Hello,

We build bench-top bioreactors and need our own thermal mass flow controller for gas: one unit that measures the flow and holds it at the value our computer asks for. We'd take 2,000 a year and can pay 400 euros each.

It feeds vessels near atmospheric pressure with clean, dry air, nitrogen, oxygen or carbon dioxide, up to 15 standard l/min, within 0.5 l/min. The supply is at 3 bar, and its relief valve opens at 8 bar. Cultures run day and night for weeks, in rooms from 5 to 40 °C. If the power fails, the gas must stop by itself.

The unit replaces a pipe section on our gas panel. Both ports are G1/4, in one line, 12.5 mm above the base, with their faces 107 mm apart. Two M4 screws come up through the panel, 87 mm apart along the line and 20 mm across it, one 10 mm from each end. Units stand side by side at 32 mm pitch, under a shelf at 130 mm that the cable must also clear. The panel is a swing door, so we want 750 g at most per unit.

Our cables end in a 15-pin D-sub socket with 4-40 screws. They carry 24 V ±10%, at most 12 W per unit, and 0 to 10 V signals for set point and reading. Operators look down on the panel and must see whether a unit has power or a fault. The housing should meet IP40.

The inlet filter clogs. Our technicians must be able to change it on the panel with one hex key, once the hose is off, without upsetting the calibration.

A precision machining firm will build the units. Its mills have three axes, and it has no beam welding.

Regards,
Purchasing, bioreactor group

**Design reasoning**

**What the panel and the gas demand**

I set full scale at 20 standard l/min, a third above the 15 asked for, so the controller has room to work. In nitrogen that is 0.42 g/s. Three cases size the unit: 8 bar in the whole gas path with the outlet blocked; power loss at 8 bar; and full valve drive from 21.6 V with a hot coil.

**Metering a large flow with a small sensor**

A sensor in the full stream loses. Even at 15 l/min, a plain 15 mm bore runs at a Reynolds number near 1,500 and needs about 1 m to settle. So I split the flow. A turned plug in a 15 mm bore leaves a ring gap of 0.4 mm, and two taps 16 mm apart feed a channel of 1.5 x 0.2 mm under the sensor. The gap runs at a Reynolds number near 1,000, and a slot settles in about 0.011 x 1,000 x 0.8 = 9 mm, which is where the first tap sits.

Both paths are viscous and equally long, so they share the gas as width times height cubed: 1.5 x 0.2³ against 45.9 x 0.4³, or about 0.4%. The share doesn't depend on pressure. It does depend on the gap cubed, so every unit needs its own calibration.

For the sensor, a heated capillary would need fine windings put on by hand. At 400 euros I buy a thermal chip on a sealed ceramic carrier, which forms the roof of the channel.

**One block, with the valve standing on it**

The 107 mm between port faces sets the block's length. Valve and sensor sit on its top. A valve lying down would need about 81 mm beside the 32 mm sensor, more than the block has, so it stands up and uses the free height. The D-sub plug goes on the inlet end, because a cable leaving the top would meet the shelf.

Aluminium 6061-T6 wins over stainless for the block: its 67 cm³ weigh about 182 g instead of 540 g. Long bores enter from both ends and short holes from the top and the base, so three-axis mills reach everything and no hole needs a plug.

**Shutting without power**

A motorised needle valve stays where it stops when the power fails. A solenoid valve with a closing spring shuts. The spring, 2.2 N/mm compressed by 1.7 mm, presses a rubber seal on the seat with 3.7 N.

Gas comes from under the 1.3 mm seat. At 8 bar, acting out to the edge of the 1.7 mm land, it lifts with 1.8 N. A 2 mm seat with the same land would be lifted with 3.6 N and have almost no closing force left. Gas from above would add its 1.8 N to the spring, 5.5 N in all, against an estimated pull of 5.8 N. The small seat is large enough: at 3 bar, full flow needs about 0.55 mm², and the bore has 1.33 mm².

**Moving by hundredths without sticking**

A plunger sliding in its tube rubs, and friction makes a proportional valve jump. Mine hangs on two flat springs of 0.1 mm stainless 301, 10 mm apart, with 0.3 mm of air all round. Their estimated stiffness at the plunger's tip is at least 66 N/mm, against a magnetic side pull of 16 N/mm.

Over the 0.5 mm lift the three springs rise from 3.7 to 5.9 N. With a flat pole face, the magnetic gap would close from 1.1 to 0.6 mm and the pull would more than double, so the plunger would snap open. The plunger's tip therefore dips into a cup in the pole, which flattens the pull to an estimated 5.8 to 7 N. A non-magnetic shim stops the plunger short of the pole.

Pole and plunger are magnetic stainless 430. The guide tube is non-magnetic 316L. Without beam welding, tube and pole are furnace brazed over a 4.2 mm spigot.

**A coil meant to pull at 21.6 V**

The coil has 3,000 turns of 0.212 mm wire: 176 m, 87 ohms cold. At 116 ohms, which means about 105 °C, the 0.175 A that I need takes 20.3 V, so a supply of 21.6 V leaves 1.3 V for the drive circuit. Wire of 0.20 mm in the same space would need 22.8 V for the same ampere-turns. Full drive takes 0.175² x 116 = 3.6 W. A steel yoke closes the magnetic circuit and leads heat down toward the block.

**A filter meant to come out alone**

The inlet port sits in a separate plate held by two M3 screws. Behind it lie an O-ring, the filter disc and the plug that sets the ring gap. The plug has its own O-ring, which holds it in the bore while the disc is changed. The tamper label ends short of the plate.

**Making 2,000 a year**

Block, inlet plate, sensor body and valve body are milled; seal faces and passages must be open to a straight tool. Round parts are turned; the metering plug's gap wall and the two diameters that centre it are cut in one chucking. Chassis and cover are laser-cut and bent from stainless 304 sheet, the chassis 1 mm thick and the cover 0.8 mm. That needs no large mould, and the parts need bend reliefs and holes clear of the bends. The bobbin is injection moulded in PPS-GF40, since thin flanges and terminal holes repeat well from a tool; it needs draft. The seat seal is moulded straight into its holder. Wetted parts are washed free of oil for oxygen.

I buy the chip, filter disc, O-rings, screws, circlip, washers, D-sub plug, lamps and shipping caps.

**Putting it together**

1. Braze the pole to the guide tube; fit the adjusting pin from the gas side.
2. Load plug, filter and inlet plate into the block.
3. Stack sensor body, chip, clamp and board, and screw them down.
4. Stack the flat springs and spacers on the seal holder and press on the plunger. Close the valve and screw it to the block.
5. Fit the chassis, then coil and yoke, held by a circlip.
6. Fit the main board, set and lock the spring, calibrate, and close the cover.

**Check against the brief**

- Flow of 15 l/min: met by calculation; the seat passes 20 at 3 bar. Accuracy of 0.5 l/min: to be tested, above all in carbon dioxide. At 15 l/min that runs at a Reynolds number near 1,450 and settles only after 13 mm, past the first tap, so it needs a calibration curve of its own.
- Shut without power at 8 bar: met by calculation, 3.7 N against 1.8 N. A 0.1 mm set in the rubber would cost 0.44 N. Leakage, and the strength of the whole gas path at 8 bar, are to be tested.
- Ports, M4 holes and D-sub: met, with port faces 107 mm apart and axes 12.5 mm up, M4 holes 87 mm apart along the line and 20 mm across, and 15 pins with 4-40 posts.
- Pitch of 32 mm: met, 28.1 mm over the label. Height of 130 mm: met, 115.2 mm over the film, with the cable leaving at the end.
- Mass of 750 g: met by calculation, at 736 g, to be confirmed by weighing the first complete one. With a cover of 1 mm sheet, like the chassis, the unit would weigh 760 g; the 0.8 mm cover saves about 24 g. It costs a second sheet thickness in the shop and some stiffness.
- Supply: power met, at a rated 10 W of the 12 allowed; the coil takes 3.6 W. Full drive at 21.6 V isn't shown: the 1.3 V left assumes a coil at 105 °C. A heat test must confirm that, or the coil needs thicker wire. The circuit and its signals: to be tested on the first boards.
- Lamps seen from above: met, with three on top.
- IP40: not shown. The slits are 0.8 mm, but the gap round the lamps is 0.99 mm against a 1 mm probe, which leaves no tolerance. The lamp film needs clear windows instead of holes; the probe test follows.
- Filter change: not shown. The plate comes off with two screws and one key, with port fittings up to 20 mm across the corners; a wider one covers the edge of the screw heads and must come off first, with a second tool, so I have to ask the buyer which fittings the panel has. The disc lies 16.6 mm down the bore with nothing to grip, and needs a pull tab. The metering plug stays in place; that the calibration holds is to be tested.
- Weeks of running at 5 to 40 °C: missed, because a stuck drive circuit may overheat the coil; normal running is to be tested. The housing has no vents. If the drive circuit sticks full on at 26.4 V, the coil takes 26.4² / 116 = 6.0 W with nobody watching, so before release a one-shot thermal cut-out must go in series with the winding, and once it has tripped, the valve stays shut. Its trip temperature has to come from a heat test, and its place on the winding has to be worked out; the model doesn't have it yet. The flat springs reach an estimated 620 MPa; their temper must be set and their fatigue life worked out.
- Price of 400 euros: not costed; every part still has to be priced at 2,000 a year. The bought chip, the turned plug, the block without plugs and the bent housing serve it.

Two more weak spots are mine. Both flat springs must lie the same way up, because they turn the plunger as it lifts; a jig ensures it. And only 0.8 mm of block remains between the chassis screw holes and the inlet bore, so their drilling depth matters.

design.py (build123d, millimetres) builds the pieces and their assembly, and ends with product, the parts list, where each made piece names the folder of its shop programs. Its other words: bodies: what moves as one, the first standing still; joins: how the copies of a body hold; joints: a tree, each at 0 in the pose drawn; after: joints that move first; loose: taken away before the rest moves; flexible: thin and springy; stops: copies that meet at the end of a range; springs: their two ends; order: each copy with the way it comes from, and how far; show: about six seconds of the product at work; along: threaded on before the wire is fixed; bends: pressed aside as the other moves; in_place: wound, tied or threaded where it sits; yearly: how many are made in a year; spec: the ratings, loads, sizes and flows of such a product; harnesses: wires and cables with their ends, holds and runs, cut to length; tolerances: datums, sizes and fits that matter, by piece. Part 1 of 2:

FILE: design.py
from math import cos, radians, sin, tan

from build123d import *


# Flow block and inlet plate
LENGTH, WIDTH, HEIGHT, BLOCK_H, EDGE = 107, 28, 115, 29, 0.3
MID, AXIS_H = WIDTH / 2, 12.5
MOUNT_HOLES, MOUNT_D, MOUNT_DEEP = [(10, 10), (97, -10)], 4, 6
PLATE_T, PLATE_H, REBATE_H = 4.5, 25, 25.2
PLATE_X = LENGTH - PLATE_T
PLATE_SCREWS, PLATE_TAP, NOTCH_W, NOTCH_FLOOR = [(7.5, 10.5), (-7.5, -10.5)], 8, 6.5, 1.4
PORT_D, PORT_PITCH, PORT_DEEP, PORT_DRILLED = 13.16, 1.337, 16, 18.2  # ISO 228 G1/4: 12 of full thread and the tap's lead
M3, M3_CLEAR, TOP_TAP = 3, 3.4, 6.5
CORE = {M3: 2.5, MOUNT_D: 3.3, PORT_D: 11.8}  # tap drills
UNDER_TAP, POINT = 1.5, 0.18  # a drill's point is 0.18 of its diameter long
CAP_D, CAP_DEEP, CAP_WALL, TAB_L, TAB_W, TAB_R, BEAD_W, BEAD_T = 16, 7, 1, 9.5, 8.5, 3.8, 1.7, 3

# Inlet stack and passages
CORD, GLAND, GLAND_W = 1.5, 1.2, 2  # squeezed 20%
SMALL_RING, STACK_RING, NECK_RING, FACE_RING, SMALL_GLAND_D, FACE_GLAND_R = 3, 14, 16.5, 17, 6.4, 9.2
FILTER_D, FILTER_T, FILTER_RING, FILTER_CORD, FILTER_GLAND, MESH_PITCH, MESH_ROWS = 16.8, 0.3, 12, 2, 1.6, 1.2, 6
BORE_D, BOSS_D, BOSS_L, NOSE_L, THROAT_D, PLATE_GLAND_D = 17, 16.9, 15, 1.1, 10, 21
FIT = 0.03  # a pilot's play in its bore
PILOT_D = BORE_D - FIT
GAP_BORE, GAP_D, GAP_L, SETTLING = 15, 14.2, 28, 9
COLLAR_L, GALLERY_W, GALLERY_D, CROSS_D, CROSS_COUNT, TAIL_L, TAIL_FLATS = 5, 3.5, 12, 2.5, 6, 2, 12.4
COLLAR_GROOVE_Z, CROSS_Z, GAP_START = (COLLAR_L - GLAND_W) / 2, COLLAR_L + GALLERY_W / 2, COLLAR_L + GALLERY_W
GAP_END = GAP_START + GAP_L
ORIFICE_L = GAP_END + 2 * TAIL_L
FILTER_DEEP = BOSS_L + FILTER_GLAND + FILTER_T
BORE_DEEP, GAP_DEEP = FILTER_DEEP + COLLAR_L, 60
FEED_D, DRAIN_D, RISER_D, TAP_D, TAP_PITCH = 8, 6, 2.5, 1.5, 16

# Sensor
SENSOR_X = PLATE_X - FILTER_DEEP - GAP_START - SETTLING - TAP_PITCH / 2
SENSOR_L, SENSOR_W, SENSOR_H, SENSOR_R, CLAMP_T, WINDOW = 32, 24, 5, 2, 4, (4.5, 10)
SENSOR_SCREWS = [(x, y) for x in (-12, 12) for y in (-8.5, 8.5)]
TAPS = [(-TAP_PITCH / 2, 0), (TAP_PITCH / 2, 0)]
CHANNEL_DEEP, OVAL_R, OVAL_RING, THIN_CORD, THIN_GLAND, THIN_GLAND_W = 0.2, 3.9, 16, 1, 0.75, 1.5  # the ring is stretched 3%
CHIP, CHIP_T, NEST_DEEP, NEST_PLAY = (28, 12), 1.5, 1.4, 0.1
CHIP_PIN_X, CHIP_PITCH, CHIP_HOLE, PCB_T, PCB_HOLE = -8, 2, 0.8, 1.6, 3.2
CHIP_PINS = [(CHIP_PIN_X, (1.5 - k) * CHIP_PITCH) for k in range(4)]
CHIP_Z = SENSOR_H - NEST_DEEP
CLAMP_TOP = CHIP_Z + CHIP_T + CLAMP_T

# Valve, heights from the top of the block; gas enters under the seat
VALVE_X, BODY_L, BODY_W, BODY_H, BODY_R = 29, 28, 24, 20.5, 2
VALVE_SCREWS = [(x, y) for x in (-10.5, 10.5) for y in (-7.5, 7.5)]
SEAT_D, LAND_D, NOZZLE_D, SEAT_Z, FLOOR_Z, ROOM_D, RISER_X = 1.3, 1.7, 3.1, 3.5, 2, 15, -5.7
LEDGE_Z, NECK_Z, MOUTH_D = 6, 18.7, BORE_D + 2 * GLAND
LEAD_IN_L, LEAD_IN_ANGLE = 1, 20  # ISO 3601-2 lead-in, where the guide tube enters its O-ring
LEAD_IN_D = PILOT_D - 2 * LEAD_IN_L * tan(radians(LEAD_IN_ANGLE))
LEAF_T, SLIT_W, SLIT_RADII, SLIT_ARC, SPACER_L = 0.1, 0.8, (4.6, 7), 96, 10  # each 1.1 N/mm along the axis, 850 across
UPPER_LEAF_Z = LEDGE_Z + LEAF_T + SPACER_L
TUBE_Z, TUBE_TOP, TUBE_D, TUBE_BORE, TUBE_FOOT, RECESS_DEEP = UPPER_LEAF_Z + LEAF_T, 39, 12, 10.8, 4.5, 1
FLUX_Z, FLUX_L, FLUX_T, SINK_D, KEY_X, KEY_D, KEY_L = TUBE_Z + TUBE_FOOT, 30, 4, 6.8, 10.5, 3, 6
SEAL_D, SEAL_T, ANCHOR_D, ANCHOR_T, SEAL_BITE, LIFT = 5, 1.2, 5.8, 0.7, 0.12, 0.5
SEAL_Z, HUB_D, HUB_BORE, SOCKET_D, SHANK_D, LEAF_HOLE, SOCKET_DEEP = SEAT_Z - SEAL_BITE, 8, 5.1, 5, 5.03, 5.05, 7
SHANK_TOP = TUBE_Z + 5
PLUNGER_D, PLUNGER_TOP, WELL_D, WELL_DEEP, VENT_D = 10.2, 35, 4.2, 8, 2.5  # 0.3 clear of tube and cup all round
TIP_D, TIP_L, CUP_D, ENTRY, SHIM_HOLE, SHIM_T = 8.4, 2, 9, 0.2, 4.4, 0.6
SHIM_Z, POLE_Z, CUP_DEEP, SPIGOT_D = PLUNGER_TOP + LIFT, PLUNGER_TOP - ENTRY, ENTRY + LIFT + SHIM_T, TUBE_BORE - 0.05
SPRING_D, SPRING_WIRE, SPRING_L, SPRING_PRELOAD = 3.8, 0.5, WELL_DEEP + LIFT, 1.7
SET_D, SET_PITCH, SET_L, SET_TAP = 4, 0.7, 12, 7
PIN_D, PIN_L, PIN_RING, GROOVE_Z = 3.9, 34, SET_D - 2 * THIN_GLAND, 4
COIL_L, COIL_D, FLANGE_D, FLANGE_T, BARREL_D, BARREL_R, COIL_BORE, DRAFT = 44, 23, 23.6, 1.7, 14.4, 0.5, 12.2, 0.2
EAR, EAR_X, START_SLOT, TERMINAL_D, TERMINAL_L, TERMINAL_X, TERMINAL_PITCH = (8, 9), 10.5, (1, 0.7), 1, 7, 13, 5
TERMINALS = [(TERMINAL_X, side * TERMINAL_PITCH / 2) for side in (1, -1)]
SHROUD_D, SHROUD_L = 2.6, 1.2
YOKE_T, YOKE_R, YOKE_W, YOKE_BACK, YOKE_FRONT, YOKE_CORNER, KEY_SLOT = 2.5, 2, 24, 14, 11.5, 3, 3.2
WAVE_D, WAVE_BORE, WAVE_T, WAVE_H, BACKING_T = 18, 12.2, 0.2, 0.8, 0.5
YOKE_Z, YOKE_H = FLUX_Z + FLUX_T, COIL_L + WAVE_H + 2 * YOKE_T
COIL_Z, CLIP_Z = YOKE_Z + YOKE_T, YOKE_Z + YOKE_H + WAVE_H + BACKING_T
CLIP_T, CLIP_GROOVE_D, CLIP_GROOVE_W, CLIP_LAND = 1, 11.5, 1.1, 1.5  # DIN 471, 12 x 1
POLE_TOP = CLIP_Z + CLIP_T + CLIP_LAND
EARTH_LOCK, EARTH_WASHER = (6.2, 3.1, 0.8), (7, 3.2, 0.5)

# Housing
SHEET_T, COVER_T, COVER_R, COVER_Y = 1, 0.8, 2, BLOCK_H + 0.8
COVER_X = SHEET_T - COVER_T  # the cover's ends stand back from the port faces, and keep their play to the chassis
ARROW_TIP, ARROW_W, ARROW_DEEP = (49, 39), 0.9, 0.3
ARROW_STROKES = [(9.2, 0), (4.6, 36), (4.6, -36)]  # length and angle, from the tip
LABEL, LABEL_AT = (12, 25, 0.1), (96.4, BLOCK_H)
FILM, FILM_R = (52, 21, 0.2), 1.5
LAMP_X, LAMP_HEIGHTS, LAMP_HOLE = 71, (10, 14, 18), 2.5
CHASSIS_R, RELIEF, WALL_H, WALL_L, PLAY = 1, (2.8, 0.8), 24.8, 77, 0.2
BEND, WALL_X, SIDES_TOP, EAR_ANGLE = CHASSIS_R + SHEET_T, SHEET_T + PLAY, HEIGHT - 1.3, 60
WALL_Y = BLOCK_H + BEND + WALL_L / 2
BACK_Y, FOOT_L, FOOT_W, FOOT_CLAMP_L, FOOT_CLAMP_T, FOOT_PITCH = BLOCK_H + 0.3, 12, 19.5, 10.8, 2, 10
FOOT_SCREWS = [(x, y) for x in (WALL_X + 7.5, LENGTH - WALL_X - 7.5) for y in (-FOOT_PITCH / 2, FOOT_PITCH / 2)]
OUTLET_SCREWS, EARTH_Y, INLET_SCREW_Y, CLINCH_D = (42, 98), 42, 56, 4.2

# Main board and DA-15 plug (IEC 60807-3)
BOARD_X, BOARD_Y, STANDOFF_H = (50, 104.3), (54, 112), 6
STANDOFFS = [(54.5, 58.5), (54.5, 105), (96, 58.5), (85, 105)]
BOARD_TOP = STANDOFF_H + PCB_T
PLUG_X, PLUG_Y, PLUG_AXIS, PLUG_BODY, POST_PITCH, POST_D = LENGTH - WALL_X - SHEET_T, 84, 6.3, (12.7, 39.2, 12.5), 33.3, 2.85
PLUG_Z = BOARD_TOP + PLUG_AXIS
SHELL, SHELL_L, SHELL_PLAY, CUTOUT = (27, 9.2), 6, 0.4, (42, 22)
POSTS = (-POST_PITCH / 2, POST_PITCH / 2)
CONTACTS = [((k - (n - 1) / 2) * 2.77, row) for n, row in ((8, 1.42), (7, -1.42)) for k in range(n)]
LOCK_X, LEAD_HOLE = -9.52, 1  # the board locks stand between the two rows of tails
LAMP_Y, LEAD_PITCH, LAMP_REACH = HEIGHT - 6.8, 2.54, (2, 4.5, 7)

UP, DOWN = (Align.CENTER, Align.CENTER, Align.MIN), (Align.CENTER, Align.CENTER, Align.MAX)
CUT = Mode.SUBTRACT


def turned(*profile):
    """A solid of revolution about z, from (diameter, z) corners."""
    with BuildPart() as piece:
        with BuildSketch(Plane.XZ):
            Polygon(*[(d / 2, z) for d, z in profile], align=None)
        revolve(axis=Axis.Z)
    return piece.part


def ring(outside, bore, height):
    return turned((bore, 0), (outside, 0), (outside, height), (bore, height))


def drilling(d, deep):
    """The room of a drilled passage below z = 0."""
    return turned((0, 0), (0, -deep - POINT * d), (d, -deep), (d, 0))


def tapped(d, deep, drilled=None):
    """The room of a blind thread below z = 0."""
    drilled = drilled or deep + UNDER_TAP
    return turned((0, 0), (0, -drilled), (CORE[d], -drilled), (CORE[d], -deep), (d, -deep), (d, 0))


def flange(width, height, sheet=SHEET_T):
    """A bend from sheet on z = 0 into an upright leg, whose outer face is x = 0."""
    with BuildPart() as leg:
        with BuildSketch(Plane.XZ):
            with Locations((-BEND, BEND)):
                Circle(BEND)
                Circle(BEND - sheet, mode=CUT)
                Rectangle(BEND, BEND, align=(Align.MIN, Align.MAX), mode=Mode.INTERSECT)
            with Locations((0, BEND)):
                Rectangle(sheet, height - BEND, align=(Align.MAX, Align.MIN))
        extrude(amount=width / 2, both=True)
        fillet(leg.edges().filter_by(Axis.X).group_by(Axis.Z)[-1], CHASSIS_R)
    return leg.part


def d_shape(grow):
    """The outline of the plug's shell, wide side up."""
    with BuildSketch() as outline:
        Trapezoid(SHELL[0] + 2.4 * grow, SHELL[1] + 2 * grow, 80, rotation=180)
        fillet(outline.vertices(), 2.6 + grow)
    return outline.sketch


def shifted(points, dx):
    return [(x + dx, y) for x, y in points]


TOP_SCREWS = FOOT_SCREWS + shifted(VALVE_SCREWS, VALVE_X) + shifted(SENSOR_SCREWS, SENSOR_X)
RISERS = [(VALVE_X, 0), (VALVE_X + RISER_X, 0)]
PORT_GLANDS = shifted(TAPS, SENSOR_X) + RISERS[:1]
FEED_DEEP, DRAIN_DEEP = PLATE_X - VALVE_X, VALVE_X + RISER_X


def make_flow_block():
    with BuildPart() as block:
        Box(LENGTH, WIDTH, BLOCK_H, align=(Align.MIN, Align.CENTER, Align.MIN))
        chamfer(block.edges(), EDGE)
        with Locations((PLATE_X, 0)):
            Box(PLATE_T, WIDTH, REBATE_H, align=(Align.MIN, Align.CENTER, Align.MIN), mode=CUT)
        with Locations(*MOUNT_HOLES):
            add(tapped(MOUNT_D, MOUNT_DEEP), rotation=(180, 0, 0), mode=CUT)
        with Locations(Plane((PLATE_X, 0, AXIS_H), (0, 0, 1), (1, 0, 0))):  # stepped inlet bore
            for d, deep in ((PLATE_GLAND_D, GLAND), (BORE_D, BORE_DEEP), (GAP_BORE, GAP_DEEP)):
                Cylinder(d / 2, deep, align=DOWN, mode=CUT)
            add(drilling(FEED_D, FEED_DEEP), mode=CUT)
            with Locations(*PLATE_SCREWS):
                add(tapped(M3, PLATE_TAP), mode=CUT)
        with Locations(Plane((0, 0, AXIS_H), z_dir=(-1, 0, 0))):  # outlet G1/4
            add(tapped(PORT_D, PORT_DEEP, PORT_DRILLED), mode=CUT)
            add(drilling(DRAIN_D, DRAIN_DEEP), mode=CUT)
        with Locations((0, 0, BLOCK_H)):  # sensor taps, valve ports, screw holes and glands
            for d, places in ((TAP_D, shifted(TAPS, SENSOR_X)), (RISER_D, RISERS)):
                with Locations(*places):
                    add(drilling(d, BLOCK_H - AXIS_H), mode=CUT)
            with Locations(*TOP_SCREWS):
                add(tapped(M3, TOP_TAP), mode=CUT)
            with Locations(*PORT_GLANDS):
                Cylinder(SMALL_GLAND_D / 2, GLAND, align=DOWN, mode=CUT)
            with Locations((VALVE_X, 0, -GLAND)):
                add(ring(2 * FACE_GLAND_R + GLAND_W, 2 * FACE_GLAND_R - GLAND_W, GLAND), mode=CUT)
    return block.part


def make_inlet_plate():
    with BuildPart() as plate:
        Box(PLATE_H, WIDTH, PLATE_T, align=UP)
        chamfer(plate.edges(), EDGE)
        Cylinder(BOSS_D / 2, BOSS_L, align=DOWN)  # the boss carries the port's thread
        Cylinder(FILTER_RING / 2, BOSS_L + NOSE_L, align=DOWN)
        with Locations((0, 0, PLATE_T)):
            add(tapped(PORT_D, PORT_DEEP, PORT_DRILLED), mode=CUT)
        Hole(THROAT_D / 2)
        with BuildSketch(Plane.XY.offset(NOTCH_FLOOR)):  # the screw heads lie in notches open to the sides
            for x, y in PLATE_SCREWS:
                SlotCenterPoint((x, 2 * y), (x, y), NOTCH_W)
        extrude(amount=PLATE_T, mode=CUT)
        with Locations(*PLATE_SCREWS):
            Hole(M3_CLEAR / 2)
    return plate.part


def make_orifice_tube():  # laminar element: both taps lie in the settled flow round it; its collar fits one way only
    land, tail = GAP_BORE - FIT, ORIFICE_L - TAIL_L
    with BuildPart() as tube:
        add(turned((THROAT_D, 0), (PILOT_D, 0), (PILOT_D, COLLAR_L - EDGE), (PILOT_D - 2 * EDGE, COLLAR_L), (GALLERY_D, COLLAR_L),
                   (GALLERY_D, GAP_START), (GAP_D, GAP_START), (GAP_D, GAP_END), (GALLERY_D, GAP_END), (GALLERY_D, tail), (land, tail),
                   (land, ORIFICE_L - EDGE), (land - 2 * EDGE, ORIFICE_L), (0, ORIFICE_L), (0, GAP_START), (THROAT_D, GAP_START)))
        with Locations((0, 0, COLLAR_GROOVE_Z)):  # its O-ring keeps it in the bore while the filter is changed
            add(ring(BORE_D, BORE_D - 2 * GLAND, GLAND_W), mode=CUT)
        with Locations((0, 0, CROSS_Z)), PolarLocations(0, CROSS_COUNT):
            Cylinder(CROSS_D / 2, BORE_D, rotation=(0, 90, 0), align=UP, mode=CUT)
        with Locations((0, 0, tail)), PolarLocations(TAIL_FLATS / 2, 4):  # the tail centres it, and gas passes the flats
            Box(GAP_BORE, GAP_BORE, TAIL_L, align=(Align.MIN, Align.CENTER, Align.MIN), mode=CUT)
    return tube.part


def sensor_plate(thickness):
    with BuildPart() as plate:
        with BuildSketch():
            RectangleRounded(SENSOR_L, SENSOR_W, SENSOR_R)
            with Locations(*SENSOR_SCREWS):
                Circle(PCB_HOLE / 2, mode=CUT)
        extrude(amount=thickness)
    return plate.part


def chip_outline(play=0):
    with BuildSketch() as outline:
        RectangleRounded(CHIP[0] + 2 * play, CHIP[1] + 2 * play, SENSOR_R + play)
    return outline.sketch


def make_sensor_body():  # a nest locates the chip's carrier over the channel
    floor = Plane.XY.offset(CHIP_Z)
    with BuildPart() as body:
        add(sensor_plate(SENSOR_H))
        extrude(floor * chip_outline(NEST_PLAY), amount=NEST_DEEP, mode=CUT)
        with BuildSketch(floor):
            SlotCenterToCenter(TAP_PITCH, 2 * OVAL_R + THIN_GLAND_W)
            SlotCenterToCenter(TAP_PITCH, 2 * OVAL_R - THIN_GLAND_W, mode=CUT)
        extrude(amount=-THIN_GLAND, mode=CUT)
        with BuildSketch(floor):
            SlotCenterToCenter(TAP_PITCH, TAP_D)
        extrude(amount=-CHANNEL_DEEP, mode=CUT)
        with Locations(*TAPS):
            Hole(TAP_D / 2)
    return body.part


def make_sensor_board():  # outside the gas, with no track on its underside
    with BuildPart() as board:
        add(sensor_plate(PCB_T))
        with Locations(*CHIP_PINS):
            Hole(CHIP_HOLE / 2)
    return board.part


def make_sensor_chip():  # the chip lies flush in the glazed underside of its ceramic carrier
    with BuildPart() as chip:
        extrude(chip_outline(), amount=CHIP_T)
        with Locations(*CHIP_PINS):
            Cylinder(0.25, CHIP_T + CLAMP_T + PCB_T + 1, align=UP)
    return chip.part


def make_sensor_clamp():
    with BuildPart() as clamp:
        add(sensor_plate(CLAMP_T))
        with BuildSketch(), Locations((CHIP_PIN_X, 0)):
            RectangleRounded(*WINDOW, SENSOR_R)
        extrude(amount=CLAMP_T, mode=CUT)
    return clamp.part


def make_valve_body():  # one bore centres both flat springs and the guide tube
    with BuildPart() as body:
        with BuildSketch():
            RectangleRounded(BODY_L, BODY_W, BODY_R)
        extrude(amount=BODY_H)
        cone_z = SEAT_Z - (NOZZLE_D - LAND_D) / 2
        add(turned((0, SEAT_Z), (LAND_D, SEAT_Z), (NOZZLE_D, cone_z), (NOZZLE_D, FLOOR_Z), (ROOM_D, FLOOR_Z),
                   (ROOM_D, LEDGE_Z), (BORE_D, LEDGE_Z), (BORE_D, NECK_Z), (MOUTH_D, NECK_Z), (MOUTH_D, BODY_H - EDGE),
                   (MOUTH_D + 2 * EDGE, BODY_H), (0, BODY_H)), mode=CUT)
        Hole(SEAT_D / 2)
        with Locations((RISER_X, 0)):
            Hole(RISER_D / 2)
        with Locations(*VALVE_SCREWS):
            Hole(M3_CLEAR / 2)
    return body.part


def make_guide_tube():  # its foot clamps the rims of the flat springs
    return turned((ROOM_D, TUBE_Z), (LEAD_IN_D, TUBE_Z), (PILOT_D, TUBE_Z + LEAD_IN_L), (PILOT_D, FLUX_Z), (TUBE_D, FLUX_Z),
                  (TUBE_D, TUBE_TOP), (TUBE_BORE, TUBE_TOP), (TUBE_BORE, TUBE_Z + RECESS_DEEP), (ROOM_D, TUBE_Z + RECESS_DEEP))


def make_flux_plate():  # holds the tube down, leads the flux to the plunger and the coil's heat to the block
    with BuildPart() as plate:
        with BuildSketch():
            RectangleRounded(FLUX_L, BODY_W, BODY_R)
            Circle(COIL_BORE / 2, mode=CUT)
        extrude(amount=FLUX_T)
        with Locations((KEY_X, 0)):
            Hole(KEY_D / 2)
        with Locations((0, 0, FLUX_T)), Locations(*VALVE_SCREWS):
            CounterSinkHole(M3_CLEAR / 2, SINK_D / 2, counter_sink_angle=90)
    return plate.part


def make_pole():  # the plunger's tip dips into its cup, so the pull rises less with lift than the springs' force
    floor = POLE_Z + CUP_DEEP
    with BuildPart() as pole:
        add(turned((SET_D, floor + EDGE), (SET_D + 2 * EDGE, floor), (CUP_D, floor), (CUP_D, POLE_Z), (SPIGOT_D, POLE_Z),
                   (SPIGOT_D, TUBE_TOP), (TUBE_D, TUBE_TOP), (TUBE_D, POLE_TOP - EDGE), (TUBE_D - 2 * EDGE, POLE_TOP), (SET_D, POLE_TOP)))
        with Locations((0, 0, CLIP_Z + CLIP_T - CLIP_GROOVE_W)):
            add(ring(TUBE_D, CLIP_GROOVE_D, CLIP_GROOVE_W), mode=CUT)
    return pole.part


def make_adjusting_pin():  # it goes in from the gas side, and cannot pass the screw's thread
    with BuildPart() as pin:
        Cylinder(PIN_D / 2, PIN_L, align=UP)
        with Locations((0, 0, GROOVE_Z)):
            add(ring(SET_D, PIN_RING, THIN_GLAND_W), mode=CUT)
    return pin.part


def make_plunger():  # it hangs on the two flat springs and touches no wall
    shoulder, tip, well, socket = TUBE_Z + RECESS_DEEP, PLUNGER_TOP - TIP_L, PLUNGER_TOP - WELL_DEEP, TUBE_Z + SOCKET_DEEP
    return turned((SOCKET_D, TUBE_Z), (HUB_D, TUBE_Z), (HUB_D, shoulder), (PLUNGER_D, shoulder), (PLUNGER_D, tip), (TIP_D, tip),
                  (TIP_D, PLUNGER_TOP), (WELL_D, PLUNGER_TOP), (WELL_D, well), (VENT_D, well), (VENT_D, socket), (SOCKET_D, socket))


def make_seal_holder():  # pressed home in the plunger, it clamps the hubs of both flat springs
    with BuildPart() as holder:
        add(turned((0, SEAL_Z), (HUB_D, SEAL_Z), (HUB_D, LEDGE_Z), (SHANK_D, LEDGE_Z), (SHANK_D, SHANK_TOP - 2 * EDGE),
                   (SHANK_D - 2 * EDGE, SHANK_TOP), (0, SHANK_TOP)))
        add(make_seat_seal(), mode=CUT)
    return holder.part


def make_hub_spacer():
    return ring(HUB_D, HUB_BORE, SPACER_L)


def make_rim_spacer():
    return ring(PILOT_D, ROOM_D, SPACER_L)


def make_flat_spring():  # three stepped slits leave three arms between hub and rim
    inner, outer = SLIT_RADII
    with BuildSketch() as slit:
        with BuildLine(mode=Mode.PRIVATE) as arcs:
            CenterArc((0, 0), inner, -SLIT_ARC, SLIT_ARC)
            CenterArc((0, 0), outer, 0, SLIT_ARC)
        for arc in arcs.edges():
            SlotArc(arc, SLIT_W)
        SlotCenterPoint(((inner + outer) / 2, 0), (outer, 0), SLIT_W)
    with BuildPart() as spring:
        with BuildSketch():
            Circle(PILOT_D / 2)
            Circle(LEAF_HOLE / 2, mode=CUT)
            with PolarLocations(0, 3):
                add(slit.sketch, mode=CUT)
        extrude(amount=LEAF_T)
    return spring.part


def make_seat_seal():  # vulcanised into the holder's undercut, flush with its face
    floor = SEAL_Z + SEAL_T
    return turned((0, SEAL_Z), (SEAL_D, SEAL_Z), (SEAL_D, floor - ANCHOR_T), (ANCHOR_D, floor - ANCHOR_T), (ANCHOR_D, floor), (0, floor))


def make_stop_shim():  # non-magnetic, so that the plunger lets go; picked from 0.5, 0.6 and 0.7 to set the lift
    with BuildPart() as shim:
        Cylinder(TIP_D / 2, SHIM_T, align=UP)
        Hole(SHIM_HOLE / 2)
    return shim.part


def make_filter_disc():  # 25 micron mesh in a closed rim; its openings are drawn coarse
    with BuildPart() as disc:
        Cylinder(FILTER_D / 2, FILTER_T, align=UP)
        with BuildSketch(), GridLocations(MESH_PITCH, MESH_PITCH, MESH_ROWS, MESH_ROWS):
            Rectangle(MESH_PITCH - FILTER_T, MESH_PITCH - FILTER_T)
        extrude(amount=FILTER_T, mode=CUT)
    return disc.part


def make_closing_spring():
    return ring(SPRING_D, SPRING_D - 2 * SPRING_WIRE, SPRING_L)


def make_bobbin():  # drafted in the bore and on the inner faces of the flanges
    with BuildPart() as bobbin:
        add(turned((COIL_BORE + 2 * DRAFT, 0), (FLANGE_D, 0), (FLANGE_D, FLANGE_T - DRAFT / 2), (BARREL_D, FLANGE_T),
                   (BARREL_D, COIL_L / 2), (COIL_BORE, COIL_L / 2)))
        mirror(about=Plane.XY.offset(COIL_L / 2))
        fillet(bobbin.edges().filter_by(GeomType.CIRCLE).group_by(SortBy.RADIUS)[-2], BARREL_R)
        with BuildSketch(), Locations((EAR_X, 0)):  # the ear carries the terminals
            RectangleRounded(*EAR, 1)
        extrude(amount=FLANGE_T - DRAFT)
        with Locations(*TERMINALS):  # shrouds insulate the terminals' ends, and key the bobbin to the yoke's edge
            Cylinder(SHROUD_D / 2, SHROUD_L, align=DOWN)
            Hole(TERMINAL_D / 2)
        with Locations((BARREL_D / 2 + DRAFT, 0, FLANGE_T - START_SLOT[1])):  # the start wire runs in a groove under the layers
            Box(COIL_D, START_SLOT[0], FLANGE_T, align=(Align.MIN, Align.CENTER, Align.MIN), mode=CUT)
    return bobbin.part


def make_winding():  # 3000 turns of 0.212 class H wire, 87 ohms cold
    with BuildPart() as winding:
        add(ring(COIL_D, BARREL_D, COIL_L - 2 * FLANGE_T))
        fillet(winding.edges().filter_by(GeomType.CIRCLE), BARREL_R)
    return winding.part


def make_yoke():  # a wave washer presses it on the flux plate, and a pin keys it
    with BuildPart() as yoke:
        with BuildSketch(Plane.XZ):
            with Locations((0, YOKE_H / 2)):
                RectangleRounded(2 * (YOKE_BACK + YOKE_T), YOKE_H, YOKE_R + YOKE_T)
                RectangleRounded(2 * YOKE_BACK, COIL_L + WAVE_H, YOKE_R, mode=CUT)
        extrude(amount=YOKE_W / 2, both=True)
        split(bisect_by=Plane.YZ.offset(YOKE_FRONT), keep=Keep.BOTTOM)
        fillet(yoke.edges().filter_by(Axis.Z).group_by(Axis.X)[-1], YOKE_CORNER)
        Hole(COIL_BORE / 2)
        with BuildSketch():
            SlotCenterPoint((YOKE_FRONT, 0), (KEY_X - PLAY, 0), KEY_SLOT)
        extrude(amount=YOKE_T, mode=CUT)
    return yoke.part


def make_chassis():  # back, two end walls and their feet
    with BuildPart() as chassis:
        with BuildSketch():
            with Locations((WALL_X, BACK_Y)):
                Rectangle(LENGTH / 2 - WALL_X, SIDES_TOP - BACK_Y, align=Align.MIN)
            with Locations((WALL_X, WALL_Y)):
                Rectangle(2 * BEND, WALL_L, mode=CUT)
                with GridLocations(0, WALL_L + RELIEF[1], 1, 2):
                    SlotOverall(2 * RELIEF[0], RELIEF[1], mode=CUT)
        extrude(amount=SHEET_T)
        with Locations(Plane((WALL_X, WALL_Y, 0), (-1, 0, 0), (0, 0, 1))):
            add(flange(WALL_L, WALL_H))
        with Locations(Plane((WALL_X, BLOCK_H, MID), (0, -1, 0), (1, 0, 0))):
            add(flange(FOOT_W, FOOT_L))
        mirror(about=Plane.YZ.offset(LENGTH / 2))
        with Locations(*STANDOFFS):
            Hole(CLINCH_D / 2)
        for plane, places, d in (
                (Plane.XZ.offset(-BLOCK_H - SHEET_T), [(x, MID + y) for x, y in FOOT_SCREWS], M3_CLEAR),
                (Plane.YZ.offset(WALL_X), [(y, MID) for y in OUTLET_SCREWS], CLINCH_D),
                (Plane.YZ.offset(PLUG_X), [(EARTH_Y, MID), (INLET_SCREW_Y, MID)], CLINCH_D),
                (Plane.YZ.offset(PLUG_X), [(PLUG_Y + y, PLUG_Z) for y in POSTS], PCB_HOLE)):
            with BuildSketch(plane), Locations(*places):
                Circle(d / 2)
        with BuildSketch(Plane.YZ.offset(PLUG_X)), Locations((PLUG_Y, PLUG_Z)):
            add(d_shape(SHELL_PLAY))
        extrude(amount=SHEET_T, mode=CUT)
    return chassis.part


def make_foot_clamp():  # holds a foot of the chassis flat right up to its bend
    with BuildPart() as clamp:
        with BuildSketch():
            RectangleRounded(FOOT_CLAMP_L, FOOT_W, CHASSIS_R)
            with GridLocations(0, FOOT_PITCH, 1, 2):
                Circle(M3_CLEAR / 2, mode=CUT)
        extrude(amount=FOOT_CLAMP_T)
    return clamp.part


def make_cover():
    corner = COVER_X + COVER_T + COVER_R
    with BuildPart() as top:  # its ears close the corners over the rounded ends
        add(flange(LENGTH - 2 * SHEET_T, WIDTH - PLAY, COVER_T))
        for side in (1, -1):
            with BuildSketch(Plane.XZ.offset(side * LENGTH / 2)), Locations((-BEND, BEND)):
                Rectangle(2 * BEND, 2 * BEND, rotation=EAR_ANGLE, align=Align.MAX)
            extrude(amount=-side * (corner + RELIEF[1]), mode=CUT)
    with BuildPart() as cover:
        with BuildSketch(Plane.XZ.offset(-SIDES_TOP)), Locations((LENGTH / 2, 0)):
            RectangleRounded(LENGTH - 2 * COVER_X, 2 * WIDTH, COVER_R + COVER_T)
            RectangleRounded(LENGTH - 2 * SHEET_T, 2 * (WIDTH - COVER_T), COVER_R, mode=CUT)
        extrude(amount=SIDES_TOP - COVER_Y)
        split(bisect_by=Plane.XY)
        with BuildSketch(Plane.XY.offset(WIDTH)), Locations((LENGTH / 2, HEIGHT)):  # bend reliefs
            Rectangle(LENGTH - 2 * corner, 2 * BEND)
            with GridLocations(LENGTH - 2 * corner - RELIEF[1], 0, 2, 1):
                SlotOverall(2 * RELIEF[0], RELIEF[1], rotation=90)
        extrude(amount=-SHEET_T, mode=CUT)
        with Locations(Plane((LENGTH / 2, HEIGHT, WIDTH), (0, 1, 0), (0, 0, -1))):
            add(top.part)
        with BuildSketch(Plane.XZ.offset(-HEIGHT)), Locations(*[(LAMP_X, z) for z in LAMP_HEIGHTS]):
            Circle(LAMP_HOLE / 2)
        with BuildSketch(Plane.YZ), Locations(*[(y, MID) for y in OUTLET_SCREWS]):
            Circle(M3_CLEAR / 2)
        with BuildSketch(Plane.YZ.offset(LENGTH - SHEET_T)):  # the cut-out passes over the plug
            with Locations((EARTH_Y, MID), (INLET_SCREW_Y, MID)):
                Circle(M3_CLEAR / 2)
            with Locations((PLUG_Y, 0)):
                RectangleRounded(CUTOUT[0], 2 * CUTOUT[1], COVER_R)
        extrude(amount=SHEET_T, mode=CUT)
        with BuildSketch(Plane.XY.offset(WIDTH)):  # the engraved arrow gives the direction of flow
            for length, angle in ARROW_STROKES:
                with Locations(Pos(*ARROW_TIP) * Rot(0, 0, angle) * Pos(length / 2, 0)):
                    SlotCenterToCenter(length, ARROW_W)
        extrude(amount=-ARROW_DEEP, mode=CUT)
    return cover.part


def make_lamp_film():
    with BuildPart() as film:
        with BuildSketch():
            RectangleRounded(*FILM[:2], FILM_R)
            with Locations(*[(LAMP_X - LENGTH / 2, MID - z) for z in LAMP_HEIGHTS]):
                Circle(LAMP_HOLE / 2, mode=CUT)
        extrude(amount=FILM[2])
    return film.part


def make_tamper_label():
    with BuildPart() as label:
        with BuildSketch():
            RectangleRounded(*LABEL[:2], 1)
        extrude(amount=LABEL[2])
    return label.part


def make_main_board():
    with BuildPart() as board:
        with BuildSketch():
            with Locations((BOARD_X[0], BOARD_Y[0])):
                Rectangle(BOARD_X[1] - BOARD_X[0], BOARD_Y[1] - BOARD_Y[0], align=Align.MIN)
            with Locations(*STANDOFFS, *[(PLUG_X + LOCK_X, PLUG_Y + y) for y in POSTS]):
                Circle(PCB_HOLE / 2, mode=CUT)
            with Locations(*[(PLUG_X + LOCK_X - row, PLUG_Y + y) for y, row in CONTACTS]):
                Circle(LEAD_HOLE / 2, mode=CUT)
            with Locations(*[(LAMP_X, LAMP_Y - reach) for reach in LAMP_REACH]), GridLocations(LEAD_PITCH, 0, 2, 1):
                Circle(LEAD_HOLE / 2, mode=CUT)
        extrude(amount=PCB_T)
    return board.part


def make_dsub_plug():
    """Angled DA-15 with pins: flange face on x = 0, board on z = 0."""
    face = Plane((0, 0, PLUG_AXIS), (0, 1, 0), (1, 0, 0))
    with BuildPart() as plug:
        Box(*PLUG_BODY, align=(Align.MAX, Align.CENTER, Align.MIN))
        with BuildSketch(face):
            add(d_shape(0))
            add(d_shape(-0.4), mode=CUT)
            with Locations(*CONTACTS):
                Circle(0.5)
        extrude(amount=SHELL_L)
        with Locations(face), GridLocations(POST_PITCH, 0, 2, 1):
            Cylinder(POST_D / 2, 6, align=DOWN, mode=CUT)
        with Locations(*[(LOCK_X - row, y) for y, row in CONTACTS]):
            Cylinder(0.35, 3, align=DOWN)
        with Locations(*[(LOCK_X, y) for y in POSTS]):
            Cylinder(1.5, 3, align=DOWN)
    return plug.part


def make_lamp(level):
    """A 3 mm LED that looks along y, its legs bent down through the board."""
    reach, drop = LAMP_REACH[level], LAMP_HEIGHTS[level] - STANDOFF_H + 1
    with BuildPart() as lamp:
        with Locations(Rot(-90, 0, 0)):
            Cylinder(1.5, 5.3, align=UP)
            Cylinder(1.9, 1, align=UP)
        fillet(lamp.edges().sort_by(Axis.Y)[-1], 1.4)
        with GridLocations(LEAD_PITCH, 0, 2, 1):
            Box(0.6, reach, 0.6, align=(Align.CENTER, Align.MAX, Align.CENTER))
            with Locations((0, -reach, 0.3)):
                Box(0.6, 0.6, drop, align=DOWN)
    return lamp.part


def make_indicator_housing():
    """The body of the three-level LED block, standing on z = 0."""
    with BuildPart() as housing:
        with Locations((0, -2.5)):
            Box(4.8, 11, 13, align=UP)
        for level, height in enumerate(LAMP_HEIGHTS):
            with Locations((0, 0, height - BOARD_TOP)):
                add(make_lamp(level), mode=CUT)
    return housing.part


def make_port_cap():
    """Push-in shipping plug with a beaded pull tab; the port's face is z = 0."""
    with BuildPart() as cap:
        with BuildSketch(Plane.XZ):
            RectangleRounded(TAB_W, 2 * TAB_L, TAB_R)
            RectangleRounded(TAB_W - 2 * BEAD_W, 2 * (TAB_L - BEAD_W), TAB_R - BEAD_W, mode=CUT)
        extrude(amount=BEAD_T / 2, both=True)
        fillet(cap.faces().filter_by(Axis.Y).edges(), 0.7)
        with BuildSketch(Plane.XZ):
            RectangleRounded(TAB_W, 2 * TAB_L, TAB_R)
        extrude(amount=CAP_WALL / 2, both=True)
        split(bisect_by=Plane.XY)
        tip = PORT_D - CAP_WALL
        add(turned((0, 0), (tip - 2 * CAP_WALL, 0), (tip - 2 * CAP_WALL, -CAP_DEEP), (tip, -CAP_DEEP),
                   (PORT_D, -CAP_DEEP / 2), (PORT_D, 0), (CAP_D, 0), (CAP_D, CAP_WALL), (0, CAP_WALL)))
    return cap.part


def make_o_ring(bore, cord=CORD):
    with BuildPart() as seal:
        Torus((bore + cord) / 2, cord / 2)
    return seal.part


def make_oval_ring():
    with BuildPart() as seal:
        with BuildSketch(Plane.YZ.offset(TAP_PITCH / 2)) as cord, Locations((-OVAL_R, 0)):
            Circle(THIN_CORD / 2)
        revolve(axis=Axis((TAP_PITCH / 2, 0, 0), (0, 0, 1)), revolution_arc=180)
        extrude(cord.sketch, amount=-TAP_PITCH)
        add(seal.part, rotation=(0, 0, 180))
    return seal.part


def make_screw(length, button=False):
    """M3 socket screw: ISO 4762, or ISO 7380 with a button head."""
    head_d, head_h, key, edge = (5.7, 1.65, 2, 1.4) if button else (5.5, 3, 2.5, 0.3)
    with BuildPart() as screw:
        Cylinder(head_d / 2, head_h, align=UP)
        fillet(screw.edges().sort_by(Axis.Z)[-1], edge)
        Cylinder(M3 / 2, length, align=DOWN)
        with BuildSketch(Plane.XY.offset(head_h)):
            RegularPolygon(key / 2, 6, major_radius=False)
        extrude(amount=-0.55 * head_h, mode=CUT)
    return screw.part


def make_valve_screw():
    with BuildPart() as screw:
        add(turned((0, 0), (0, -30), (M3, -30), (M3, -1.86), (6.72, 0)))
        with BuildSketch():
            RegularPolygon(1, 6, major_radius=False)
        extrude(amount=-1.1, mode=CUT)
    return screw.part


def make_dowel(d, length):
    with BuildPart() as pin:
        Cylinder(d / 2, length, align=UP)
        chamfer(pin.edges().filter_by(GeomType.CIRCLE), d / 10)
    return pin.part


def make_circlip():
    with BuildPart() as clip:
        with BuildSketch():
            with Locations((0, 0.4)):
                Circle(7.2)
            with Locations((0, -6.5)), GridLocations(6.7, 0, 2, 1):
                Circle(1.8)
                Circle(0.85, mode=CUT)
            Circle(CLIP_GROOVE_D / 2, mode=CUT)
            Rectangle(3.3, 10, align=(Align.CENTER, Align.MAX), mode=CUT)
        extrude(amount=CLIP_T)
    return clip.part


def make_preload_screw():
    with BuildPart() as screw:
        Cylinder(SET_D / 2, SET_L, align=DOWN)
        with BuildSketch():
            RegularPolygon(1, 6, major_radius=False)
        extrude(amount=-2.5, mode=CUT)
    return screw.part


def make_wave_washer():
    """Three waves, at the working height."""
    rise = (WAVE_H - WAVE_T) / 2
    rims = [Edge.make_spline([(d / 2 * cos(a), d / 2 * sin(a), rise * (1 + cos(3 * a))) for a in map(radians, range(0, 360, 10))],
                             periodic=True) for d in (WAVE_BORE, WAVE_D)]
    with BuildPart() as washer:
        extrude(Face.make_surface_from_curves(*rims), amount=WAVE_T, dir=(0, 0, 1))
    return washer.part


def make_nut(flats, height, d):
    with BuildPart() as nut:
        with BuildSketch():
            RegularPolygon(flats / 2, 6, major_radius=False)
            Circle(d / 2, mode=CUT)
        extrude(amount=height)
    return nut.part


def make_jack_post():
    with BuildPart() as post:
        add(make_nut(4.75, 4.8, POST_D))
        with Locations((0, 0, 0.6)):
            Cylinder(POST_D / 2, 6, align=DOWN)
    return post.part


def make_clinch_nut():
    return turned((M3, -0.9), (CLINCH_D, -0.9), (CLINCH_D, 0), (6.3, 0), (6.3, 1.5), (M3, 1.5))

if __name__ == "__main__":
    upright = Pos(0, 0, MID) * Rot(-90, 0, 0)
    deck = upright * Pos(0, 0, BLOCK_H)
    sensor, valve = deck * Pos(SENSOR_X, 0), deck * Pos(VALVE_X, 0)
    to_inlet, to_outlet = Location(Plane.YZ), Rot(0, -90, 0)
    inlet = Pos(PLATE_X, AXIS_H, MID) * to_inlet
    small_ring, face_ring = make_o_ring(SMALL_RING), make_o_ring(FACE_RING)
    downstream = inlet * Pos(0, 0, -FILTER_DEEP) * Rot(180, 0, 0)
    button_screw, clinch_nut = make_screw(6, button=True), make_clinch_nut()
    earth = Pos(LENGTH - COVER_X, EARTH_Y, MID) * to_inlet
    cover_screws = [Pos(COVER_X, y, MID) * to_outlet for y in OUTLET_SCREWS] + [Pos(LENGTH - COVER_X, INLET_SCREW_Y, MID) * to_inlet]
    assembly = Compound(children=[
        upright * make_flow_block(),  # Flow block-1
        inlet * make_inlet_plate(),  # Inlet plate-1
        downstream * make_orifice_tube(),  # Orifice tube-1
        downstream * Pos(0, 0, COLLAR_L / 2) * make_o_ring(STACK_RING),  # Stack O-ring-1
        inlet * Pos(0, 0, -FILTER_DEEP) * make_filter_disc(),  # Filter disc-1
        inlet * Pos(0, 0, -BOSS_L - FILTER_GLAND / 2) * make_o_ring(FILTER_RING, FILTER_CORD),  # Filter O-ring-1
        inlet * Pos(0, 0, -GLAND / 2) * face_ring,  # Face O-ring-1
        *[inlet * Pos(x, y, NOTCH_FLOOR) * make_screw(8) for x, y in PLATE_SCREWS],  # Plate screw
        *[deck * Pos(x, y, -GLAND / 2) * small_ring for x, y in PORT_GLANDS],  # Port O-ring
        sensor * make_sensor_body(),  # Sensor body-1
        sensor * Pos(0, 0, CHIP_Z - THIN_GLAND / 2) * make_oval_ring(),  # Channel O-ring-1
        sensor * Pos(0, 0, CHIP_Z) * make_sensor_chip(),  # Sensor chip-1
        sensor * Pos(0, 0, CHIP_Z + CHIP_T) * make_sensor_clamp(),  # Sensor clamp-1
        sensor * Pos(0, 0, CLAMP_TOP) * make_sensor_board(),  # Sensor board-1
        *[sensor * Pos(x, y, CLAMP_TOP + PCB_T) * make_screw(16) for x, y in SENSOR_SCREWS],  # Sensor screw
        valve * Pos(0, 0, -GLAND / 2) * face_ring,  # Face O-ring-2
        valve * make_valve_body(),  # Valve body-1
        valve * make_plunger(),  # Plunger-1
        valve * make_seal_holder(),  # Seal holder-1
        valve * make_seat_seal(),  # Seat seal-1
        *[valve * Pos(0, 0, z) * make_flat_spring() for z in (LEDGE_Z, UPPER_LEAF_Z)],  # Flat spring
        valve * Pos(0, 0, LEDGE_Z + LEAF_T) * make_hub_spacer(),  # Hub spacer-1
        valve * Pos(0, 0, LEDGE_Z + LEAF_T) * make_rim_spacer(),  # Rim spacer-1
        valve * Pos(0, 0, SHIM_Z - SPRING_L) * make_closing_spring(),  # Closing spring-1
        valve * Pos(0, 0, SHIM_Z) * make_stop_shim(),  # Stop shim-1
        valve * make_guide_tube(),  # Guide tube-1
        valve * Pos(0, 0, NECK_Z + GLAND_W / 2) * make_o_ring(NECK_RING),  # Neck O-ring-1
        valve * make_pole(),  # Pole-1
        valve * Pos(0, 0, FLUX_Z) * make_flux_plate(),  # Flux plate-1
        valve * Pos(KEY_X, 0, FLUX_Z) * make_dowel(KEY_D, KEY_L),  # Key pin-1
        *[valve * Pos(x, y, YOKE_Z - 0.04) * make_valve_screw() for x, y in VALVE_SCREWS],  # Valve screw
        valve * Pos(0, 0, SHIM_Z) * make_adjusting_pin(),  # Adjusting pin-1
        valve * Pos(0, 0, SHIM_Z + GROOVE_Z + THIN_GLAND_W / 2) * make_o_ring(PIN_RING, THIN_CORD),  # Pin O-ring-1
        valve * Pos(0, 0, SHIM_Z + PIN_L + SET_L) * make_preload_screw(),  # Preload screw-1
        valve * Pos(0, 0, POLE_TOP) * make_nut(7, 2.2, SET_D),  # Lock nut-1
        valve * Pos(0, 0, YOKE_Z) * make_yoke(),  # Yoke-1
        valve * Pos(0, 0, COIL_Z) * make_bobbin(),  # Bobbin-1
        valve * Pos(0, 0, COIL_Z + FLANGE_T) * make_winding(),  # Winding-1
        *[valve * Pos(x, y, COIL_Z) * make_dowel(TERMINAL_D, TERMINAL_L) for x, y in TERMINALS],  # Coil terminal
        *[valve * Pos(0, 0, z) * make_wave_washer() for z in (COIL_Z + COIL_L, YOKE_Z + YOKE_H)],  # Wave washer
        valve * Pos(0, 0, CLIP_Z - BACKING_T) * ring(WAVE_D, WAVE_BORE, BACKING_T),  # Backing washer-1
        valve * Pos(0, 0, CLIP_Z) * make_circlip(),  # Coil circlip-1
        Pos() * make_chassis(),  # Chassis-1
        *[Pos(x, y) * ring(CLINCH_D, M3, STANDOFF_H) for x, y in STANDOFFS],  # Standoff
        *[place * Pos(0, 0, COVER_X - WALL_X - SHEET_T) * Rot(180, 0, 0) * clinch_nut for place in cover_screws + [earth]],  # Clinch nut
        *[deck * Pos(x, 0, SHEET_T) * make_foot_clamp() for x, _ in FOOT_SCREWS[::2]],  # Foot clamp
        *[deck * Pos(x, y, SHEET_T + FOOT_CLAMP_T) * make_screw(8) for x, y in FOOT_SCREWS],  # Chassis screw
        Pos(0, 0, STANDOFF_H) * make_main_board(),  # Main board-1
        Pos(PLUG_X, PLUG_Y, BOARD_TOP) * make_dsub_plug(),  # D-sub plug-1
        Pos(LAMP_X, LAMP_Y, LAMP_HEIGHTS[0]) * make_lamp(0),  # Error LED-1
        Pos(LAMP_X, LAMP_Y, LAMP_HEIGHTS[1]) * make_lamp(1),  # Limit LED-1
        Pos(LAMP_X, LAMP_Y, LAMP_HEIGHTS[2]) * make_lamp(2),  # Power LED-1
        Pos(LAMP_X, LAMP_Y, BOARD_TOP) * make_indicator_housing(),  # Indicator housing-1
        *[Pos(x, y, BOARD_TOP) * button_screw for x, y in STANDOFFS],  # Board screw
        *[Pos(PLUG_X + SHEET_T, PLUG_Y + y, PLUG_Z) * to_inlet * make_jack_post() for y in POSTS],  # Jack post
        Pos() * make_cover(),  # Cover-1
        *[place * button_screw for place in cover_screws],  # Cover screw
        earth * ring(*EARTH_WASHER),  # Earth washer-1
        earth * Pos(0, 0, EARTH_WASHER[2]) * ring(*EARTH_LOCK),  # Earth lock washer-1
        earth * Pos(0, 0, EARTH_WASHER[2] + EARTH_LOCK[2]) * button_screw,  # Earth screw-1
        upright * Pos(LENGTH / 2, 0, HEIGHT) * make_lamp_film(),  # Lamp film-1
        Pos(*LABEL_AT, WIDTH) * make_tamper_label(),  # Tamper label-1
        inlet * Pos(0, 0, PLATE_T) * Rot(0, 0, 85) * make_port_cap(),  # Port cap-1
        Pos(0, AXIS_H, MID) * to_outlet * Rot(0, 0, 100) * make_port_cap(),  # Port cap-2
    ])


def made(name, material, finish, **more):
    return {name: {"folder": name.lower().replace(" ", "_"), "material": material, "finish": finish, **more}}


def stainless(standard, **more):
    return {"bought": standard, "material": "stainless steel", "finish": "stainless steel", **more}


def fkm(bore, cord=CORD):
    return {"bought": f"ORING {bore}x{cord}", "material": "rubber FKM", "finish": "black rubber"}


def thread(male, d, pitch, start, end):
    return {"male": male, "d": d, "pitch": pitch, "from": [0, 0, start], "to": [0, 0, end]}


def copies(name, count):
    return [f"{name}-{k + 1}" for k in range(count)]


def put(names, way, travel=30):
    return {"put": [names] if isinstance(names, str) else names, "from": way, "travel": travel}


def on_valve(height, dx=0):
    return [VALVE_X + dx, BLOCK_H + height, MID]


INLET, OUTLET, TOP, BASE, FRONT, BACK = [1, 0, 0], [-1, 0, 0], [0, 1, 0], [0, -1, 0], [0, 0, 1], [0, 0, -1]
LAMPS = ["Error LED-1", "Limit LED-1", "Power LED-1"]

product = {
    "name": "Thermal mass flow controller",
    "yearly": 2000,
    "pieces": {
        **made("Flow block", "aluminium 6061-T6", "aluminium",
               threads=[{"male": False, "d": PORT_D, "pitch": PORT_PITCH, "from": [0, 0, AXIS_H], "to": [PORT_DEEP, 0, AXIS_H]}]),
        **made("Inlet plate", "aluminium 6061-T6", "aluminium",
               threads=[thread(False, PORT_D, PORT_PITCH, PLATE_T, PLATE_T - PORT_DEEP)]),
        **made("Orifice tube", "aluminium 6061-T6", "aluminium"),
        **made("Sensor body", "aluminium 6061-T6", "aluminium"),
        **made("Sensor board", "FR4", "green plastic"),
        **made("Sensor clamp", "aluminium 5052-H32", "aluminium"),
        **made("Valve body", "stainless steel 303", "stainless steel"),
        **made("Guide tube", "stainless steel 316L", "stainless steel"),
        **made("Flux plate", "mild steel S235", "zinc steel"),
        **made("Pole", "stainless steel 430", "stainless steel",
               threads=[thread(False, SET_D, SET_PITCH, POLE_TOP, POLE_TOP - SET_TAP)]),
        **made("Plunger", "stainless steel 430", "stainless steel"),
        **made("Seal holder", "stainless steel 303", "stainless steel"),
        **made("Hub spacer", "stainless steel 303", "stainless steel"),
        **made("Rim spacer", "stainless steel 303", "stainless steel"),
        **made("Adjusting pin", "stainless steel 316L", "stainless steel"),
        **made("Seat seal", "rubber FKM", "black rubber"),
        **made("Flat spring", "stainless spring steel 301", "stainless steel", flexible=True),
        **made("Closing spring", "stainless steel 304", "stainless steel"),
        **made("Stop shim", "stainless steel 316", "stainless steel"),
        **made("Bobbin", "PPS-GF40", "black plastic"),
        **made("Winding", "copper winding", "copper"),
        **made("Yoke", "steel DC01", "zinc steel"),
        **made("Chassis", "stainless steel 304", "stainless steel"),
        **made("Foot clamp", "stainless steel 304", "stainless steel"),
        **made("Cover", "stainless steel 304", "stainless steel"),
        **made("Main board", "FR4", "green plastic"),
        **made("Lamp film", "PET", "#6c76b4 plastic"),
        "Filter disc": {"bought": "wire mesh filter disc 16.8 x 0.3, 25 micron", "material": "stainless steel 316",
                        "finish": "stainless steel", "grams": 0.2},
        "Sensor chip": {"bought": "thermal flow sensor chip on a hermetic alumina carrier 28 x 12, four pins, I2C, 5 V 0.03 W",
                        "material": "ceramic Al2O3", "finish": "white plastic", "grams": 2},
        "D-sub plug": {"bought": "D-sub 15 plug, angled, with board locks and 4-40 inserts", "material": "tinned steel",
                       "finish": "zinc steel", "grams": 11,  # shell, plastic insulator and pins are drawn as one
                       "threads": [{"male": False, "d": POST_D, "pitch": 0.635, "from": [0, y, PLUG_AXIS],
                                    "to": [-6, y, PLUG_AXIS]} for y in POSTS]},
        "Jack post": {"bought": "D-sub jack post 4-40", "material": "brass", "finish": "nickel", "grams": 0.8,
                      "threads": [thread(True, POST_D, 0.635, 0, -5.4)]},
        **{name: {"bought": "three-level LED block, angled, 3 mm, 2 V 5 mA", "material": material,
                  "finish": f"{colour} plastic", "grams": 0.25}
           for name, material, colour in (("Power LED", "epoxy", "green"), ("Limit LED", "epoxy", "yellow"),
                                          ("Error LED", "epoxy", "red"), ("Indicator housing", "PA6", "black"))},
        "Port cap": {"bought": "push-in protective plug with pull tab, for G1/4", "material": "LDPE",
                     "finish": "#a82424 plastic", "grams": 0.6},  # it grips the thread's crests, which aren't drawn
        "Tamper label": {"bought": "tamper-evident label 25 x 12", "material": "PET", "finish": "#c4c6c6 plastic", "grams": 0.04},
        "Port O-ring": fkm(SMALL_RING), "Stack O-ring": fkm(STACK_RING), "Filter O-ring": fkm(FILTER_RING, FILTER_CORD),
        "Neck O-ring": fkm(NECK_RING), "Face O-ring": fkm(FACE_RING), "Pin O-ring": fkm(PIN_RING, THIN_CORD),
        "Channel O-ring": {**fkm(OVAL_RING), "bought": f"O-ring {OVAL_RING} x {THIN_CORD} FKM, laid in an oval groove", "grams": 0.1},
        "Plate screw": stainless("ISO4762 M3x8"), "Sensor screw": stainless("ISO4762 M3x16"),
        "Valve screw": stainless("ISO10642 M3x30"), "Chassis screw": stainless("ISO4762 M3x8"),
        "Board screw": stainless("ISO7380 M3x6"), "Cover screw": stainless("ISO7380 M3x6"),
        "Earth screw": stainless("ISO7380 M3x6"), "Earth washer": stainless("ISO7089 M3"),
        "Preload screw": stainless("ISO4026 M4x12"), "Lock nut": stainless("ISO4035 M4"), "Key pin": stainless("ISO2338 3x6"),
        "Earth lock washer": stainless("spring lock washer M3, DIN 127 B, 3.1 x 6.2 x 0.8", grams=0.1),  # drawn unsplit
        "Coil circlip": {"bought": "shaft circlip DIN 471 12 x 1, groove 11.5 x 1.1", "material": "spring steel",
                         "finish": "blackened steel", "grams": 0.5, "flexible": True},
        "Backing washer": {"bought": "shim ring 12 x 18 x 0.5, steel, DIN 988", "material": "steel", "finish": "steel", "grams": 0.55},
        "Coil terminal": {"bought": "solder pin 1 x 7, knurled, tinned", "material": "brass", "finish": "nickel", "grams": 0.05},
        "Wave washer": {"bought": "wave spring washer 12 x 18 x 0.2, for 12 mm shaft, 25 N", "material": "spring steel",
                        "finish": "bright steel", "grams": 0.2, "flexible": True},
        "Standoff": stainless("STANDOFF M3x6", material="hardened stainless steel"),
        "Clinch nut": stainless("CLINCH M3", material="hardened stainless steel"),
    },
    # The preload screw and its pin are set once, within a turn, and locked: they count as frame
    "bodies": {"frame": [], "plunger": ["Plunger-1", "Seal holder-1", "Seat seal-1", "Hub spacer-1"],
               "inlet cap": ["Port cap-1"], "outlet cap": ["Port cap-2"]},
    "joins": [
        ["Pole-1", "Guide tube-1", "braze"], ["Seat seal-1", "Seal holder-1", "overmould"], ["Seal holder-1", "Plunger-1", "press"],
        ["Key pin-1", "Flux plate-1", "press"], *[[pin, "Bobbin-1", "press"] for pin in copies("Coil terminal", 2)],
        ["Winding-1", "Bobbin-1", "glue"],  # impregnating varnish
        ["Sensor chip-1", "Sensor board-1", "solder"],
        *[[part, "Main board-1", "solder"] for part in LAMPS + ["D-sub plug-1"]],
        *[[part, "Chassis-1", "press"] for part in copies("Standoff", 4) + copies("Clinch nut", 4)],  # self-clinching
        ["Lamp film-1", "Cover-1", "glue"], ["Tamper label-1", "Cover-1", "glue"], ["Tamper label-1", "Flow block-1", "glue"],
    ],
    "joints": [
        {"name": "valve", "type": "slide", "on": "frame", "moves": "plunger", "at": on_valve(SEAT_Z), "axis": TOP, "range": [0, LIFT]},
        *[{"name": cap, "type": "slide", "on": "frame", "moves": cap, "at": [x, AXIS_H, MID], "axis": way, "range": [0, 20], "loose": True}
          for cap, x, way in (("inlet cap", LENGTH, INLET), ("outlet cap", 0, OUTLET))],
    ],
    "stops": [{"joint": "valve", "at": 0, "between": ["Seat seal-1", "Valve body-1"]},
              {"joint": "valve", "at": LIFT, "between": ["Plunger-1", "Stop shim-1"]}],
    "springs": [{"copy": "Closing spring-1", "from": ["plunger", on_valve(SHIM_Z - SPRING_L)], "to": ["frame", on_valve(SHIM_Z)]}],
    "bends": [["Flat spring-1", "Seal holder-1"], ["Flat spring-2", "Hub spacer-1"]],
    "tolerances": {"Seal holder": {"features": [{"at": [SHANK_D / 2, 0, (TUBE_Z + SHANK_TOP) / 2], "size": "js7"}]},
                   "Plunger": {"features": [{"at": [SOCKET_D / 2, 0, (TUBE_Z + SHANK_TOP) / 2], "size": "H7"}]}},
